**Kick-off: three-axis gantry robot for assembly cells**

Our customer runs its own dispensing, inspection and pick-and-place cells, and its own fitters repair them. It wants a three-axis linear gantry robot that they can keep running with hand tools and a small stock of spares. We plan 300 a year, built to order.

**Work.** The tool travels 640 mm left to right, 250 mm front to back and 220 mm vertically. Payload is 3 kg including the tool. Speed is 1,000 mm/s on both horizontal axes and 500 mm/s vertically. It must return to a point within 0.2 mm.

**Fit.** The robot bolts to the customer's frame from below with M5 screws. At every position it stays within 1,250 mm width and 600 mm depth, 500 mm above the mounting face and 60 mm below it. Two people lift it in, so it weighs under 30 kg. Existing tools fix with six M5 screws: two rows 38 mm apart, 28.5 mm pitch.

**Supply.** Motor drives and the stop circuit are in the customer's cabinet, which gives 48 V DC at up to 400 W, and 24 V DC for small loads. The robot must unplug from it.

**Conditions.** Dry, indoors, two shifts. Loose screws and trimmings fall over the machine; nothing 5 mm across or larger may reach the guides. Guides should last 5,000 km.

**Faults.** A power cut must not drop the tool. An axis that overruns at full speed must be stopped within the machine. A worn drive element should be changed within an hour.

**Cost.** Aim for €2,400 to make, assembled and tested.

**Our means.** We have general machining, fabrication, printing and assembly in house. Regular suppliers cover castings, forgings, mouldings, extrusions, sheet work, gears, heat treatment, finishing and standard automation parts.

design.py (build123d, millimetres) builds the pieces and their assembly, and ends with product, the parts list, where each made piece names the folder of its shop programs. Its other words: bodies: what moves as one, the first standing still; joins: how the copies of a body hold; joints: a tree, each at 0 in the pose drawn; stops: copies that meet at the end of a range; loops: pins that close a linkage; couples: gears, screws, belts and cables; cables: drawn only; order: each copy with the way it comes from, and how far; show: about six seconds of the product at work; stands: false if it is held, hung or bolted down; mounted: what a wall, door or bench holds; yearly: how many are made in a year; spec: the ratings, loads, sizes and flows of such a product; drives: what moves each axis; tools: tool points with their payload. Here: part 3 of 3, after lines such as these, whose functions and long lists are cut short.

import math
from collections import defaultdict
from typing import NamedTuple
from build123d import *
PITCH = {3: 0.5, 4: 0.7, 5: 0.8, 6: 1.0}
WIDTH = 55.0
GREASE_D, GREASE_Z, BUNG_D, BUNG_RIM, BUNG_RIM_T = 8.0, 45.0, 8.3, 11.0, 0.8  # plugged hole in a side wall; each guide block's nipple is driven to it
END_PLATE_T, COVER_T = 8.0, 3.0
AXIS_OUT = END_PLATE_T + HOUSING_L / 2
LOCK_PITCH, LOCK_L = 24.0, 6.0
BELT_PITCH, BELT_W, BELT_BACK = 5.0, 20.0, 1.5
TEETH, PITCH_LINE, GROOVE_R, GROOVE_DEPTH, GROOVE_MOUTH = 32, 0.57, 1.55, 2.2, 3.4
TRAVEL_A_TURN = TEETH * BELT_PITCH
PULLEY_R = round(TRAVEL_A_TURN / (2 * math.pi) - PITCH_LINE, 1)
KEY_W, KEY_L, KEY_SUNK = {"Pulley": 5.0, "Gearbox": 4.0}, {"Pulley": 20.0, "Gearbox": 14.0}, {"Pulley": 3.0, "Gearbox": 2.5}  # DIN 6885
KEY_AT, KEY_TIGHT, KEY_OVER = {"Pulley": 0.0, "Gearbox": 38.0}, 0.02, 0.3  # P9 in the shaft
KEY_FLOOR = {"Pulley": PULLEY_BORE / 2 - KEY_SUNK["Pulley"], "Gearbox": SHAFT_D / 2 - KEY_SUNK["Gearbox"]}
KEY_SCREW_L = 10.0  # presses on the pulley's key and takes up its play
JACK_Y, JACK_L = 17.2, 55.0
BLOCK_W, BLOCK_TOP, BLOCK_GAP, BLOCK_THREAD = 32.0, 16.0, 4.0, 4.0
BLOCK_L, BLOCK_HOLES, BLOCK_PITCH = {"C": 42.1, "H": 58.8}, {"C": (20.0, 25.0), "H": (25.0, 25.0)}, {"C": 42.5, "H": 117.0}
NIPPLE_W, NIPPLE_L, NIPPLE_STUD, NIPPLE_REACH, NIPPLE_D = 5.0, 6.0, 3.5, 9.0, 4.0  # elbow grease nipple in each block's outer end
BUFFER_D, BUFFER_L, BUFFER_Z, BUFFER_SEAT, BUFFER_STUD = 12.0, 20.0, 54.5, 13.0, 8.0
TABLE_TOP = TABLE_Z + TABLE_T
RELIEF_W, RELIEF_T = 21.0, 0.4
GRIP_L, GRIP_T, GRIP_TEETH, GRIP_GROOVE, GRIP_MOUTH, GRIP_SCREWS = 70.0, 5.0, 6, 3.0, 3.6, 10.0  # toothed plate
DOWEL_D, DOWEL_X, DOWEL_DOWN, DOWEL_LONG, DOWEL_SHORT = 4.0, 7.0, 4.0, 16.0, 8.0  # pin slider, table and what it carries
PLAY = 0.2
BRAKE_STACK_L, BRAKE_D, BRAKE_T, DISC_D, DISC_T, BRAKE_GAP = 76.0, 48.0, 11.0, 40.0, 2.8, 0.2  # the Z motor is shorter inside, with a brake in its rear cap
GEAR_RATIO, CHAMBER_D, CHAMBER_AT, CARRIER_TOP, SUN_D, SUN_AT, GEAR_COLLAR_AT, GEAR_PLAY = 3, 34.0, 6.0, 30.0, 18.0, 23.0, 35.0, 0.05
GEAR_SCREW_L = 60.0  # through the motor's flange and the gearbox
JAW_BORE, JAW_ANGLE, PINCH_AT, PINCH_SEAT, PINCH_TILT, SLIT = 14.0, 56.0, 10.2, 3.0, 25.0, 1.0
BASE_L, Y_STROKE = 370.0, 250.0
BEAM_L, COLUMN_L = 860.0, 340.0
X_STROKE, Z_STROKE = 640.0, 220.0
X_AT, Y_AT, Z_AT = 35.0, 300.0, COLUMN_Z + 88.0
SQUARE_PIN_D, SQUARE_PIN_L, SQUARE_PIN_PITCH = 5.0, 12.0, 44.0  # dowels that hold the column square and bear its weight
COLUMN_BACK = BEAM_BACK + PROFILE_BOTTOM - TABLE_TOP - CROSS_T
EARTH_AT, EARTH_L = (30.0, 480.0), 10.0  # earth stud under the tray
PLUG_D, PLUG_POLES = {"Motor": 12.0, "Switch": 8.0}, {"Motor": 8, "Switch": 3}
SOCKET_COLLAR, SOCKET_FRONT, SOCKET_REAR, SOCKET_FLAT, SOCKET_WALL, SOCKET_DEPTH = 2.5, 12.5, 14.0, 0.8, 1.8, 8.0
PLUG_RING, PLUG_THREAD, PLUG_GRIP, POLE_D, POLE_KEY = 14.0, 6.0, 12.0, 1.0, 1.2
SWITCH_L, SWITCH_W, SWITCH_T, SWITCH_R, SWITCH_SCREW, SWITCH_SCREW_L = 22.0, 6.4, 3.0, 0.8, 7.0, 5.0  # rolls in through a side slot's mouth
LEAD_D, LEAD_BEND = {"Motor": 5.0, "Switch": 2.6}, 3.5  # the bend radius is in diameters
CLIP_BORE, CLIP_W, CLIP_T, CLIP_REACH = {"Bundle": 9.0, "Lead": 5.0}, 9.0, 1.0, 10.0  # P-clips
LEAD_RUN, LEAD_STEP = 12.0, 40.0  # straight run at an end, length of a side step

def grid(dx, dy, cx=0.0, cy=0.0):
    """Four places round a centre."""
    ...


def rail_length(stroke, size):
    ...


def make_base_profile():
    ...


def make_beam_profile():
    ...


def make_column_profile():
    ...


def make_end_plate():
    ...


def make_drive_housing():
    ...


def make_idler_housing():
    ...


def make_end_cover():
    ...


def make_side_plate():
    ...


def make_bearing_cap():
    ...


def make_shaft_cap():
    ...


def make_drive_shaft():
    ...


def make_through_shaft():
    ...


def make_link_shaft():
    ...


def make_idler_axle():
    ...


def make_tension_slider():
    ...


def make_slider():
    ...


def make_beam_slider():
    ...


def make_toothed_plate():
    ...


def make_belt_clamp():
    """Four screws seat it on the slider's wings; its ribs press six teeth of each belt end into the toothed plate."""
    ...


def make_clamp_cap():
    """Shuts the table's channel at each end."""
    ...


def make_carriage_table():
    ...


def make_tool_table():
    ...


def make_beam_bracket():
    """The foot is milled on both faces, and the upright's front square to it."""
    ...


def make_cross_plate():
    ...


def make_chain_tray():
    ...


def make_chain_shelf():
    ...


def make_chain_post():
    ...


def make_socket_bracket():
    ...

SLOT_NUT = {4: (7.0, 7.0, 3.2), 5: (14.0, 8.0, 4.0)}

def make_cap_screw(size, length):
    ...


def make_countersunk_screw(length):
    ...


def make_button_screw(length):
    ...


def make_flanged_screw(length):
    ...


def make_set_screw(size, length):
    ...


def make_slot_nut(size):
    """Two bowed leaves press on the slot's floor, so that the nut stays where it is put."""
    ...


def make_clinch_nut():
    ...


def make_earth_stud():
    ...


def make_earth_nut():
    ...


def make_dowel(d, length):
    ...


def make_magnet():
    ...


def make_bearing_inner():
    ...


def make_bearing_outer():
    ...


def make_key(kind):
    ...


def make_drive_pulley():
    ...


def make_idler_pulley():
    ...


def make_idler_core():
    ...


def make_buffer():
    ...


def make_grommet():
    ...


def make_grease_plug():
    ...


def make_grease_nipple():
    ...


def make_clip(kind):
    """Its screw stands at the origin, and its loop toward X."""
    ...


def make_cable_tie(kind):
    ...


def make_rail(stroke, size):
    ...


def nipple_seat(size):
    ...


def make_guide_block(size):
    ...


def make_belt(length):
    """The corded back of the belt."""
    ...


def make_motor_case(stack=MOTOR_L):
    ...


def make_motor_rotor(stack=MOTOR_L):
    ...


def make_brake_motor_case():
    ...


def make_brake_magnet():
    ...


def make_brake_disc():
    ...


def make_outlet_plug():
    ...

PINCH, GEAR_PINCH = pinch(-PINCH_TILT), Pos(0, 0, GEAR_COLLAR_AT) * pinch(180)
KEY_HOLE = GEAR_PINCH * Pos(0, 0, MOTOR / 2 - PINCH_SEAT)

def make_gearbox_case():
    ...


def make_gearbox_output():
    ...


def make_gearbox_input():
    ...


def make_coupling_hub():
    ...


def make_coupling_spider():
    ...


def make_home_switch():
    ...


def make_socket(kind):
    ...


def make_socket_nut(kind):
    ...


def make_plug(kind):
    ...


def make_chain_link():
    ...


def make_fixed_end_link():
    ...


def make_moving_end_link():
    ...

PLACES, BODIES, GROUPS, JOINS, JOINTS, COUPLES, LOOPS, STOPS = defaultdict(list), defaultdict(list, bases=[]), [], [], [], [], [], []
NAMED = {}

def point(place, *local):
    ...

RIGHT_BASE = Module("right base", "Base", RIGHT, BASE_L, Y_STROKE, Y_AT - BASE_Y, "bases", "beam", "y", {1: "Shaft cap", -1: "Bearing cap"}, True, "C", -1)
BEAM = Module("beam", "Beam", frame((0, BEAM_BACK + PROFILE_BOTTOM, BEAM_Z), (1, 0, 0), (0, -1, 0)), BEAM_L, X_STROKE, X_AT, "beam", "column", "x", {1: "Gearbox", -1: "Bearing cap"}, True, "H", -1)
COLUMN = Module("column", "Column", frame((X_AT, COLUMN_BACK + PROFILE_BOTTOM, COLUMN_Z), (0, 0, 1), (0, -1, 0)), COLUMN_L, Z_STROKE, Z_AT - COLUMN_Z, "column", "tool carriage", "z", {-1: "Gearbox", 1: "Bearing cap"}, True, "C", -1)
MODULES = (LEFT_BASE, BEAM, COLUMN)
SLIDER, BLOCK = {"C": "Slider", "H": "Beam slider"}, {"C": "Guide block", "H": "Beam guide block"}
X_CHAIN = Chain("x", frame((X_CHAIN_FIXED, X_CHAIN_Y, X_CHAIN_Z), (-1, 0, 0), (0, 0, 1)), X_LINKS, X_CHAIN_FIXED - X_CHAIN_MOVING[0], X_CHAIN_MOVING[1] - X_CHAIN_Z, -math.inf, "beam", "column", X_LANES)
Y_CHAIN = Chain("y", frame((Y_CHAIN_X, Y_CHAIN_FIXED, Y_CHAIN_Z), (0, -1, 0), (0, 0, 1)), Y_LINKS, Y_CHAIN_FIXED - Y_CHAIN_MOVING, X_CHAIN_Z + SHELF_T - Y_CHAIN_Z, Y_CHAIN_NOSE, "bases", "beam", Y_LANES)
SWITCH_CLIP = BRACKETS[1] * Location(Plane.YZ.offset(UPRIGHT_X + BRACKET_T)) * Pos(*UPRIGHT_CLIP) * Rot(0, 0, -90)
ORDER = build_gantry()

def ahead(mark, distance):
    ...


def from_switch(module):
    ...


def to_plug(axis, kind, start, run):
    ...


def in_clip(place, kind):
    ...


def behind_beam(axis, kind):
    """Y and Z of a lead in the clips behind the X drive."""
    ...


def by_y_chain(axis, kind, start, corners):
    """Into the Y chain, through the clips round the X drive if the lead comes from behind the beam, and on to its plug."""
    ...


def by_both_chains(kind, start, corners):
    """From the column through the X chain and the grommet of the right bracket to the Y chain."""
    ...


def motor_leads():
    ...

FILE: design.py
def switch_leads():
    y_switch, x_switch, z_switch = map(from_switch, (RIGHT_BASE, BEAM, COLUMN))
    yield to_plug("y", "Switch", y_switch, LEAD_RUN)
    (x, y, z), (clip_x, back, low) = ahead(x_switch, LEAD_RUN / 2), in_clip(SWITCH_CLIP, "Lead")
    out, below = x + LEAD_STEP / 2, z - LEAD_RUN
    yield by_y_chain("x", "Switch", x_switch, [(x, y, z), (out, y, below), (out, back, below), (out, back, low), (clip_x + LEAD_RUN, back, low), (BEAM_L / 2 + END_PLATE_T, *behind_beam("x", "Switch"))])
    (x, y, z), beside, back = ahead(z_switch, LEAD_RUN / 2), X_AT + (WIDTH + LEAD_D["Switch"]) / 2 + PLAY, COLUMN_BACK + LEAD_RUN
    yield by_both_chains("Switch", z_switch, [(x, y, z), (beside, y, z + LEAD_RUN), (beside, y, z + 2 * LEAD_RUN), (beside, back, z + 2 * LEAD_RUN), (X_AT + LEAD_RUN / 4, back, z + 2 * LEAD_RUN)])


def show(stations):
    steps, here = [], (0, 0, 0)
    drawn = {chain.axis: chain.bends() for chain in (X_CHAIN, Y_CHAIN)}
    for *there, seconds in stations:
        count = max(math.ceil(max(abs(there[0] - here[0]), abs(there[1] - here[1])) / 20), 1)
        for k in range(1, count + 1):
            share = (1 - math.cos(math.pi * k / count)) / 2
            move = {axis: round(a + (b - a) * share, 2) for axis, a, b in zip("xyz", here, there)}
            for chain in (X_CHAIN, Y_CHAIN):
                move |= {f"{chain.axis}{n + 1}": round(bend - rest, 3) for n, (bend, rest) in enumerate(zip(chain.bends(move[chain.axis]), drawn[chain.axis]))}
            steps.append({"move": move, "seconds": round(seconds / count, 3), "steady": count > 1})
        here = there
    return steps


if __name__ == "__main__":

    def copies(name, piece):
        return [place * piece for place in PLACES[name]]

    assembly = Compound(children=[
        *copies("Base profile", make_base_profile()),  # Base profile
        *copies("Beam profile", make_beam_profile()),  # Beam profile
        *copies("Column profile", make_column_profile()),  # Column profile
        *copies("End plate", make_end_plate()),  # End plate
        *copies("Drive housing", make_drive_housing()),  # Drive housing
        *copies("Idler housing", make_idler_housing()),  # Idler housing
        *copies("End cover", make_end_cover()),  # End cover
        *copies("Side plate", make_side_plate()),  # Side plate
        *copies("Bearing cap", make_bearing_cap()),  # Bearing cap
        *copies("Shaft cap", make_shaft_cap()),  # Shaft cap
        *copies("Drive shaft", make_drive_shaft()),  # Drive shaft
        *copies("Through shaft", make_through_shaft()),  # Through shaft
        *copies("Link shaft", make_link_shaft()),  # Link shaft
        *copies("Idler axle", make_idler_axle()),  # Idler axle
        *copies("Tension slider", make_tension_slider()),  # Tension slider
        *copies("Slider", make_slider()),  # Slider
        *copies("Beam slider", make_beam_slider()),  # Beam slider
        *copies("Toothed plate", make_toothed_plate()),  # Toothed plate
        *copies("Belt clamp", make_belt_clamp()),  # Belt clamp
        *copies("Clamp cap", make_clamp_cap()),  # Clamp cap
        *copies("Carriage table", make_carriage_table()),  # Carriage table
        *copies("Tool table", make_tool_table()),  # Tool table
        *copies("Beam bracket", make_beam_bracket()),  # Beam bracket
        *copies("Cross plate", make_cross_plate()),  # Cross plate
        *copies("Chain tray", make_chain_tray()),  # Chain tray
        *copies("Chain shelf", make_chain_shelf()),  # Chain shelf
        *copies("Chain post", make_chain_post()),  # Chain post
        *copies("Socket bracket", make_socket_bracket()),  # Socket bracket
        *copies("Base rail", make_rail(Y_STROKE, "C")),  # Base rail
        *copies("Beam rail", make_rail(X_STROKE, "H")),  # Beam rail
        *copies("Column rail", make_rail(Z_STROKE, "C")),  # Column rail
        *copies("Guide block", make_guide_block("C")),  # Guide block
        *copies("Beam guide block", make_guide_block("H")),  # Beam guide block
        *copies("Grease nipple", make_grease_nipple()),  # Grease nipple
        *copies("Grease plug", make_grease_plug()),  # Grease plug
        *copies("Drive pulley", make_drive_pulley()),  # Drive pulley
        *copies("Idler pulley", make_idler_pulley()),  # Idler pulley
        *copies("Idler core", make_idler_core()),  # Idler core
        *copies("Base belt", make_belt(BASE_L)),  # Base belt
        *copies("Beam belt", make_belt(BEAM_L)),  # Beam belt
        *copies("Column belt", make_belt(COLUMN_L)),  # Column belt
        *copies("Motor case", make_motor_case()),  # Motor case
        *copies("Motor rotor", make_motor_rotor()),  # Motor rotor
        *copies("Brake motor case", make_brake_motor_case()),  # Brake motor case
        *copies("Brake motor rotor", make_motor_rotor(BRAKE_STACK_L)),  # Brake motor rotor
        *copies("Brake magnet", make_brake_magnet()),  # Brake magnet
        *copies("Brake disc", make_brake_disc()),  # Brake disc
        *copies("Outlet plug", make_outlet_plug()),  # Outlet plug
        *copies("Gearbox case", make_gearbox_case()),  # Gearbox case
        *copies("Gearbox output", make_gearbox_output()),  # Gearbox output
        *copies("Gearbox input", make_gearbox_input()),  # Gearbox input
        *copies("Gearbox clamp screw", make_cap_screw(4, 10)),  # Gearbox clamp screw
        *copies("Coupling hub", make_coupling_hub()),  # Coupling hub
        *copies("Coupling spider", make_coupling_spider()),  # Coupling spider
        *copies("Bearing outer ring", make_bearing_outer()),  # Bearing outer ring
        *copies("Bearing inner ring", make_bearing_inner()),  # Bearing inner ring
        *copies("Pulley key", make_key("Pulley")),  # Pulley key
        *copies("Gearbox key", make_key("Gearbox")),  # Gearbox key
        *copies("Buffer", make_buffer()),  # Buffer
        *copies("Grommet", make_grommet()),  # Grommet
        *copies("Bundle clip", make_clip("Bundle")),  # Bundle clip
        *copies("Lead clip", make_clip("Lead")),  # Lead clip
        *copies("Motor lead tie", make_cable_tie("Motor")),  # Motor lead tie
        *copies("Switch lead tie", make_cable_tie("Switch")),  # Switch lead tie
        *copies("Magnet", make_magnet()),  # Magnet
        *copies("Home switch", make_home_switch()),  # Home switch
        *copies("Motor socket", make_socket("Motor")),  # Motor socket
        *copies("Motor socket nut", make_socket_nut("Motor")),  # Motor socket nut
        *copies("Motor plug", make_plug("Motor")),  # Motor plug
        *copies("Switch socket", make_socket("Switch")),  # Switch socket
        *copies("Switch socket nut", make_socket_nut("Switch")),  # Switch socket nut
        *copies("Switch plug", make_plug("Switch")),  # Switch plug
        *copies("Chain link", make_chain_link()),  # Chain link
        *copies("Fixed end link", make_fixed_end_link()),  # Fixed end link
        *copies("Moving end link", make_moving_end_link()),  # Moving end link
        *copies("Dowel", make_dowel(DOWEL_D, DOWEL_LONG)),  # Dowel
        *copies("Short dowel", make_dowel(DOWEL_D, DOWEL_SHORT)),  # Short dowel
        *copies("Column dowel", make_dowel(SQUARE_PIN_D, SQUARE_PIN_L)),  # Column dowel
        *copies("Clinch nut", make_clinch_nut()),  # Clinch nut
        *copies("Earth stud", make_earth_stud()),  # Earth stud

        *copies("Earth nut", make_earth_nut()),  # Earth nut
        *copies("Slot nut M4", make_slot_nut(4)),  # Slot nut M4
        *copies("Slot nut M5", make_slot_nut(5)),  # Slot nut M5
        *copies("Cap screw M3x8, thread lock", make_cap_screw(3, 8)),  # Cap screw M3x8, thread lock
        *copies("Cap screw M3x12, thread lock", make_cap_screw(3, 12)),  # Cap screw M3x12, thread lock
        *copies("Cap screw M4x10, thread lock", make_cap_screw(4, 10)),  # Cap screw M4x10, thread lock
        *copies("Cap screw M4x12, thread lock", make_cap_screw(4, 12)),  # Cap screw M4x12, thread lock
        *copies("Cap screw M4x60, thread lock", make_cap_screw(4, GEAR_SCREW_L)),  # Cap screw M4x60, thread lock
        *copies("Jack screw", make_cap_screw(4, JACK_L)),  # Jack screw
        *copies("Cap screw M5x10, thread lock", make_cap_screw(5, 10)),  # Cap screw M5x10, thread lock
        *copies("Cap screw M5x16, thread lock", make_cap_screw(5, 16)),  # Cap screw M5x16, thread lock
        *copies("Countersunk screw M3x8, thread lock", make_countersunk_screw(8)),  # Countersunk screw M3x8, thread lock
        *copies("Countersunk screw M3x10, thread lock", make_countersunk_screw(10)),  # Countersunk screw M3x10, thread lock
        *copies("Countersunk screw M3x16, thread lock", make_countersunk_screw(16)),  # Countersunk screw M3x16, thread lock
        *copies("Button screw M4x8, thread lock", make_button_screw(8)),  # Button screw M4x8, thread lock
        *copies("Button screw M4x10, thread lock", make_button_screw(10)),  # Button screw M4x10, thread lock
        *copies("Flanged screw M4x10, thread lock", make_flanged_screw(10)),  # Flanged screw M4x10, thread lock
        *copies("Set screw M3x5, thread lock", make_set_screw(3, SWITCH_SCREW_L)),  # Set screw M3x5, thread lock
        *copies("Set screw M5x10, thread lock", make_set_screw(5, KEY_SCREW_L)),  # Set screw M5x10, thread lock
        *copies("Set screw M6x6, thread lock", make_set_screw(6, LOCK_L)),  # Set screw M6x6, thread lock
    ])

SILVER, WHITE_SILVER = "anodised aluminium", "#e4e5e7 anodised aluminium"
AL_6061, AL_6063, S355 = "aluminium 6061-T6", "aluminium 6063-T6", "structural steel S355"


def made(name, material, finish, **more):
    return {name: {"folder": name.lower().replace(" ", "_"), "material": material, "finish": finish, **more}}


def thread(size, start, end, pitch=None, male=False):
    return {"male": male, "d": size, "pitch": pitch or PITCH[size], "from": list(start), "to": list(end)}


def belt_length(module):
    return 2 * (module.length + 2 * AXIS_OUT) + TRAVEL_A_TURN - (GRIP_L - 2 * GRIP_TEETH * BELT_PITCH)


def connector(kind, rating):
    d, origin = PLUG_D[kind], (0, 0, 0)
    return {f"{kind} socket": {"bought": f"keyed feed-through panel socket {rating}", "material": "brass C360", "finish": "nickel", "threads": [thread(d, origin, (0, 0, -SOCKET_REAR), 1, True)]},
            f"{kind} socket nut": {"bought": f"panel nut M{d:g} x 1", "material": "brass C360", "finish": "nickel", "threads": [thread(d, origin, (0, 0, -SOCKET_COLLAR), 1)]},
            f"{kind} plug": {"bought": f"keyed, field-wired cable plug with coupling ring and cord grip {rating}", "material": "PA6", "finish": "black plastic", "threads": [thread(d, (0, 0, PLUG_THREAD), origin, 1)]}}


COUPLING = "jaw coupling 30 x 35 with clamp hubs, 7 N m"
STEPPER = "NEMA 23 hybrid stepper motor 57 x 95, 2.5 N m, 4.2 A, 2.4 mH, 48 V"
BRAKE_STEPPER = "NEMA 23 hybrid stepper motor 57 x 95 over all, 1.9 N m, 3 A, 48 V, with a spring-applied power-off brake 0.6 N m, 24 V 7 W, in its rear cap"
GEARBOX = f"planetary gearbox {GEAR_RATIO}:1, 57 x 48, for NEMA 23, 12 N m, backlash 8 arcmin, clamp input 8, hollow output 12 H7 with keyway"
IDLER = f"flanged toothed idler HTD 5M, {TEETH} teeth, for a belt of {BELT_W:g}, on two sealed 6001 bearings with their spacer, bore 12"


def pinch_thread(place, male=False):
    return [thread(4, point(place, 0, 0, 0 if male else -PINCH_SEAT - SLIT / 2), point(place, 0, 0, -10 if male else -13), male=male)]


def block_threads(size):
    port = Location(nipple_seat(size))
    return [thread(3, (x, y, BLOCK_TOP), (x, y, BLOCK_TOP - BLOCK_THREAD)) for x, y in grid(*BLOCK_HOLES[size])] + [thread(3, point(port, 0, 0, 0), point(port, 0, 0, -NIPPLE_STUD - 1))]


product = {
    "name": "Three-axis belt-driven linear gantry robot",
    "yearly": 300,
    "pieces": {
        **made("Base profile", AL_6063, WHITE_SILVER), **made("Beam profile", AL_6063, WHITE_SILVER), **made("Column profile", AL_6063, WHITE_SILVER),
        **made("End plate", AL_6061, WHITE_SILVER), **made("Drive housing", AL_6063, SILVER), **made("Idler housing", AL_6063, SILVER), **made("End cover", "aluminium 5052-H32", SILVER),
        **made("Side plate", AL_6061, SILVER), **made("Bearing cap", AL_6061, SILVER), **made("Shaft cap", AL_6061, SILVER),
        **made("Drive shaft", "steel C45", "blackened steel"), **made("Through shaft", "steel C45", "blackened steel"),
        **made("Link shaft", "stainless steel 303", "stainless steel"), **made("Idler axle", "steel C45", "blackened steel"), **made("Tension slider", AL_6061, SILVER),
        **made("Slider", AL_6063, SILVER), **made("Beam slider", AL_6063, SILVER), **made("Toothed plate", AL_6061, SILVER), **made("Belt clamp", AL_6061, SILVER),
        **made("Clamp cap", "aluminium 5052-H32", "#141414 anodised aluminium"),
        **made("Carriage table", AL_6061, SILVER), **made("Tool table", AL_6061, SILVER), **made("Beam bracket", AL_6061, SILVER), **made("Cross plate", AL_6061, SILVER),
        **made("Chain tray", S355, "black paint"), **made("Chain shelf", S355, "zinc steel"), **made("Chain post", S355, "zinc steel"), **made("Socket bracket", S355, "zinc steel"),
        **{f"{m.piece} rail": {"bought": f"MGN15 profile rail, {rail_length(m.stroke, m.size):g} long, ends chamfered", "material": "bearing steel 100Cr6", "finish": "steel"} for m in MODULES},
        **{BLOCK[size]: {"bought": f"MGN15{size} ball guide block", "material": "bearing steel 100Cr6", "finish": "steel", "grams": grams, "threads": block_threads(size)} for size, grams in (("C", 59), ("H", 92))},
        "Grease nipple": {"bought": "elbow grease nipple M3", "material": "brass C360", "finish": "nickel", "threads": [thread(3, (0, 0, 0), (0, 0, -NIPPLE_STUD), male=True)]},
        "Grease plug": {"bought": f"push-in rubber blanking plug for a hole of {GREASE_D:g}", "material": "rubber NBR", "finish": "grey rubber"},
        "Drive pulley": {"bought": f"flanged timing pulley HTD 5M, {TEETH} teeth, for a belt of {BELT_W:g}, bore 15 H7 with keyway and M5 hole", "material": AL_6061, "finish": SILVER,
                         "threads": [thread(5, (PULLEY_R - GROOVE_DEPTH, 0, 0), (KEY_FLOOR["Pulley"] + KEY_W["Pulley"] + KEY_OVER, 0, 0))]},
        "Idler pulley": {"bought": IDLER, "material": AL_6061, "finish": SILVER, "grams": 115}, "Idler core": {"bought": IDLER, "material": "bearing steel 100Cr6", "finish": "steel", "grams": 20},
        **{f"{m.piece} belt": {"bought": f"toothed belt HTD 5M, {BELT_W:g} wide, polyurethane with steel cords, cut {belt_length(m):g} long", "material": "TPU", "finish": "#008c99 rubber",
                               "grams": round(0.086 * belt_length(m))} for m in MODULES},
        "Motor case": {"bought": STEPPER, "material": "steel", "finish": "black paint", "grams": 950},
        "Motor rotor": {"bought": STEPPER, "material": "steel", "finish": "steel", "grams": 400},
        "Brake motor case": {"bought": BRAKE_STEPPER, "material": "steel", "finish": "black paint", "grams": 780},
        "Brake motor rotor": {"bought": BRAKE_STEPPER, "material": "steel", "finish": "steel", "grams": 300},
        "Brake magnet": {"bought": BRAKE_STEPPER, "material": "steel", "finish": "zinc steel", "grams": 130},
        "Brake disc": {"bought": BRAKE_STEPPER, "material": "phenolic laminate", "finish": "brown plastic", "grams": 10},
        "Outlet plug": {"bought": "keyed, friction-locked crimp plug for a stepper motor, 6 poles, 7 A", "material": "PA6", "finish": "black plastic"},
        "Gearbox case": {"bought": GEARBOX, "material": AL_6061, "finish": SILVER, "grams": 350, "threads": [thread(6, point(KEY_HOLE, 0, 0, 0), point(KEY_HOLE, 0, 0, -2 * LOCK_L))]},
        "Gearbox output": {"bought": GEARBOX, "material": "steel", "finish": "steel", "grams": 130},
        "Gearbox input": {"bought": GEARBOX, "material": "steel", "finish": "steel", "grams": 65, "threads": pinch_thread(GEAR_PINCH)},
        "Gearbox clamp screw": {"bought": GEARBOX, "material": "steel", "finish": "blackened steel", "grams": 2, "threads": pinch_thread(Pos(), True)},
        "Coupling hub": {"bought": COUPLING, "material": AL_6061, "finish": "aluminium", "threads": pinch_thread(PINCH)},
        "Coupling spider": {"bought": COUPLING, "material": "TPU", "finish": "#c0281e plastic"},
        **{f"Bearing {which} ring": {"bought": "sealed deep-groove ball bearing 6901-2RS, clearance C3, 12 x 24 x 6", "material": "bearing steel 100Cr6", "finish": "steel"} for which in ("outer", "inner")},
        **{f"{kind} key": {"bought": f"parallel key DIN 6885 A {w:g} x {w:g} x {KEY_L[kind]:g}", "material": "steel C45", "finish": "steel"} for kind, w in KEY_W.items()},
        "Buffer": {"bought": "polyurethane buffer 12 x 20, 90 Shore A, with a steel stud M4 x 8", "material": "TPU", "finish": "black rubber", "grams": 4, "threads": [thread(4, (0, 0, 0), (0, 0, -BUFFER_STUD), male=True)]},
        "Grommet": {"bought": "push-in rubber grommet, bore 8, for a hole of 10", "material": "rubber EPDM", "finish": "black rubber"}, "Magnet": {"bought": "MAGNET 10x5"},
        **{f"{kind} clip": {"bought": f"rubber-lined P-clip DIN 3016, {d:g} x {CLIP_W:g}, for M4", "material": "stainless steel 304", "finish": "black rubber"} for kind, d in CLIP_BORE.items()},
        **{f"{kind} lead tie": {"bought": "cable tie 2.5 x 100, pulled tight and cut", "material": "PA6", "finish": "black plastic"} for kind in LEAD_D},
        "Home switch": {"bought": "magnetic home switch for T-slots, Hall sensor, 3 mT, NPN, 24 V 10 mA", "material": "PBT-GF30", "finish": "grey plastic", "grams": 4, "threads": [thread(3, (-SWITCH_SCREW, 0, 0), (-SWITCH_SCREW, 0, -SWITCH_T))]},
        **connector("Motor", "M12 Y-coded, 4 poles of 6 A and 4 of 0.5 A, 50 V"), **connector("Switch", "M8 A-coded, 3 poles, 3 A 60 V"),
        "Chain link": {"bought": "drag chain link 15 x 30, R38", "material": "PA6-GF30", "finish": "black plastic"},
        "Fixed end link": {"bought": "drag chain end bracket 15 x 30, with studs and tie comb", "material": "PA6-GF30", "finish": "black plastic"},
        "Moving end link": {"bought": "drag chain end bracket 15 x 30, with eyes and tie comb", "material": "PA6-GF30", "finish": "black plastic"},
        "Jack screw": {"bought": f"socket cap screw M4 x {JACK_L:g}, threaded to the head", "material": "stainless steel 304", "finish": "stainless steel", "threads": [thread(4, (0, 0, 0), (0, 0, -JACK_L), male=True)]},
        "Dowel": {"bought": f"ISO2338 {DOWEL_D:g}x{DOWEL_LONG:g}"}, "Short dowel": {"bought": f"ISO2338 {DOWEL_D:g}x{DOWEL_SHORT:g}"}, "Column dowel": {"bought": f"ISO2338 {SQUARE_PIN_D:g}x{SQUARE_PIN_L:g}"},
        "Clinch nut": {"bought": "CLINCH M4"}, "Earth stud": {"bought": f"STUD M4x{EARTH_L:g}"}, "Earth nut": {"bought": "ISO4032 M4"},
        "Flanged screw M4x10, thread lock": {"bought": "flanged button head socket screw M4 x 10, ISO 7380-2", "material": "stainless steel 304", "finish": "stainless steel", "threads": [thread(4, (0, 0, 0), (0, 0, -10), male=True)]},
        **{f"Slot nut M{size}": {"bought": f"self-holding slot nut M{size} with spring leaves, {length:g} x {across:g} x {thick:g}", "material": "steel", "finish": "zinc steel", "threads": [thread(size, (0, 0, 0), (0, 0, -thick))]}
           for size, (length, across, thick) in SLOT_NUT.items()},
        **{name: {"bought": f"{norm} {name.split()[2].rstrip(',')}", "finish": "stainless steel"}
           for kind, norm in (("Cap", "ISO4762"), ("Countersunk", "ISO10642"), ("Button", "ISO7380"), ("Set", "ISO4026")) for name in PLACES if name.startswith(f"{kind} screw")},
    },
    "bodies": dict(BODIES),
    "joins": JOINS,
    "joints": JOINTS,
    "stops": STOPS,
    "couples": COUPLES,
    "loops": LOOPS,
    # Through 3:1 at 95% on a pitch radius of 25.5 mm, a motor's turn is 53.3 mm, a full step 0.27 mm, and 1 N m gives 112 N. Peak is four fifths of the holding torque.
    # Rated is 0.8 N m, which the motors keep up to full speed (1125 rpm on X and Y, 563 on Z). The load's inertia is 18 (Y), 9 (X) and 5 (Z) times the rotor's.
    # The controller's ramps are 4.2 m/s2: loaded, Y's 18 kg and its rotor take 80 N for that, and reaches and leaves 1000 mm/s in 238 mm.
    # Without current the Z brake holds 71 N, twice the loaded tool carriage's weight.
    "drives": [{"joint": axis, "by": NAMED[axis, "drive"], "rated": 90, "peak": peak, "speed": speed, "brake": axis == "z"} for axis, peak, speed in (("y", 220, 1000), ("x", 220, 1000), ("z", 170, 500))],
    "tools": [{"on": "Tool table-1", "at": point(COLUMN.carriage, 0, 0, TABLE_TOP - RELIEF_T), "payload_kg": 3}],
    # The drivers, supplies and stop button are in the user's cabinet; its contactor cuts the 48 V rail and the brake's 24 V, so that a stop or a power cut shuts the brake.
    # 48 V, 8 A, fused at 10 A: three step-and-direction drivers; X and Y 4.2 A a phase through 4 x 0.5 mm2, Z 3 A through 4 x 0.34 mm2. Each lead plugs into its motor's outlet.
    #   X motor: Y chain to the tray's left M12 socket. Z motor: X chain and Y chain to the right one. Y motor: M12 socket on the left base.
    # 24 V, 0.4 A, fused at 1 A: three home switches, each through a lead of 3 x 0.14 mm2 and an M8 socket of the tray to an input of the controller.
    #   Z brake, 0.3 A: from the Z driver's brake output, with a suppressor, which is on only while the motor holds; two cores of 0.14 mm2 in the Z motor's lead, on its plug's small poles.
    # Both rails are extra-low voltage; the cabinet's earth wire goes to the stud under the tray.
    "cables": [{"d": LEAD_D[kind], "finish": "black rubber", "through": through} for kind, leads in (("Motor", motor_leads()), ("Switch", switch_leads())) for through in leads],
    "order": ORDER,
    "show": show([(-280, -130, 0, 1.1), (-280, -130, -190, 0.6), (-280, -130, -20, 0.5), (240, 70, -20, 1.6), (240, 70, -190, 0.6), (240, 70, 0, 0.6), (0, 0, 0, 1.0)]),
    "stands": False,
    # The user's frame carries the profiles between the housings, with M5 screws and square nuts in the bottom slots.
    "mounted": ["Base profile-1", "Base profile-2"],
    "spec": {"grams": 22000, "volts": 48, "watts": 400},
}
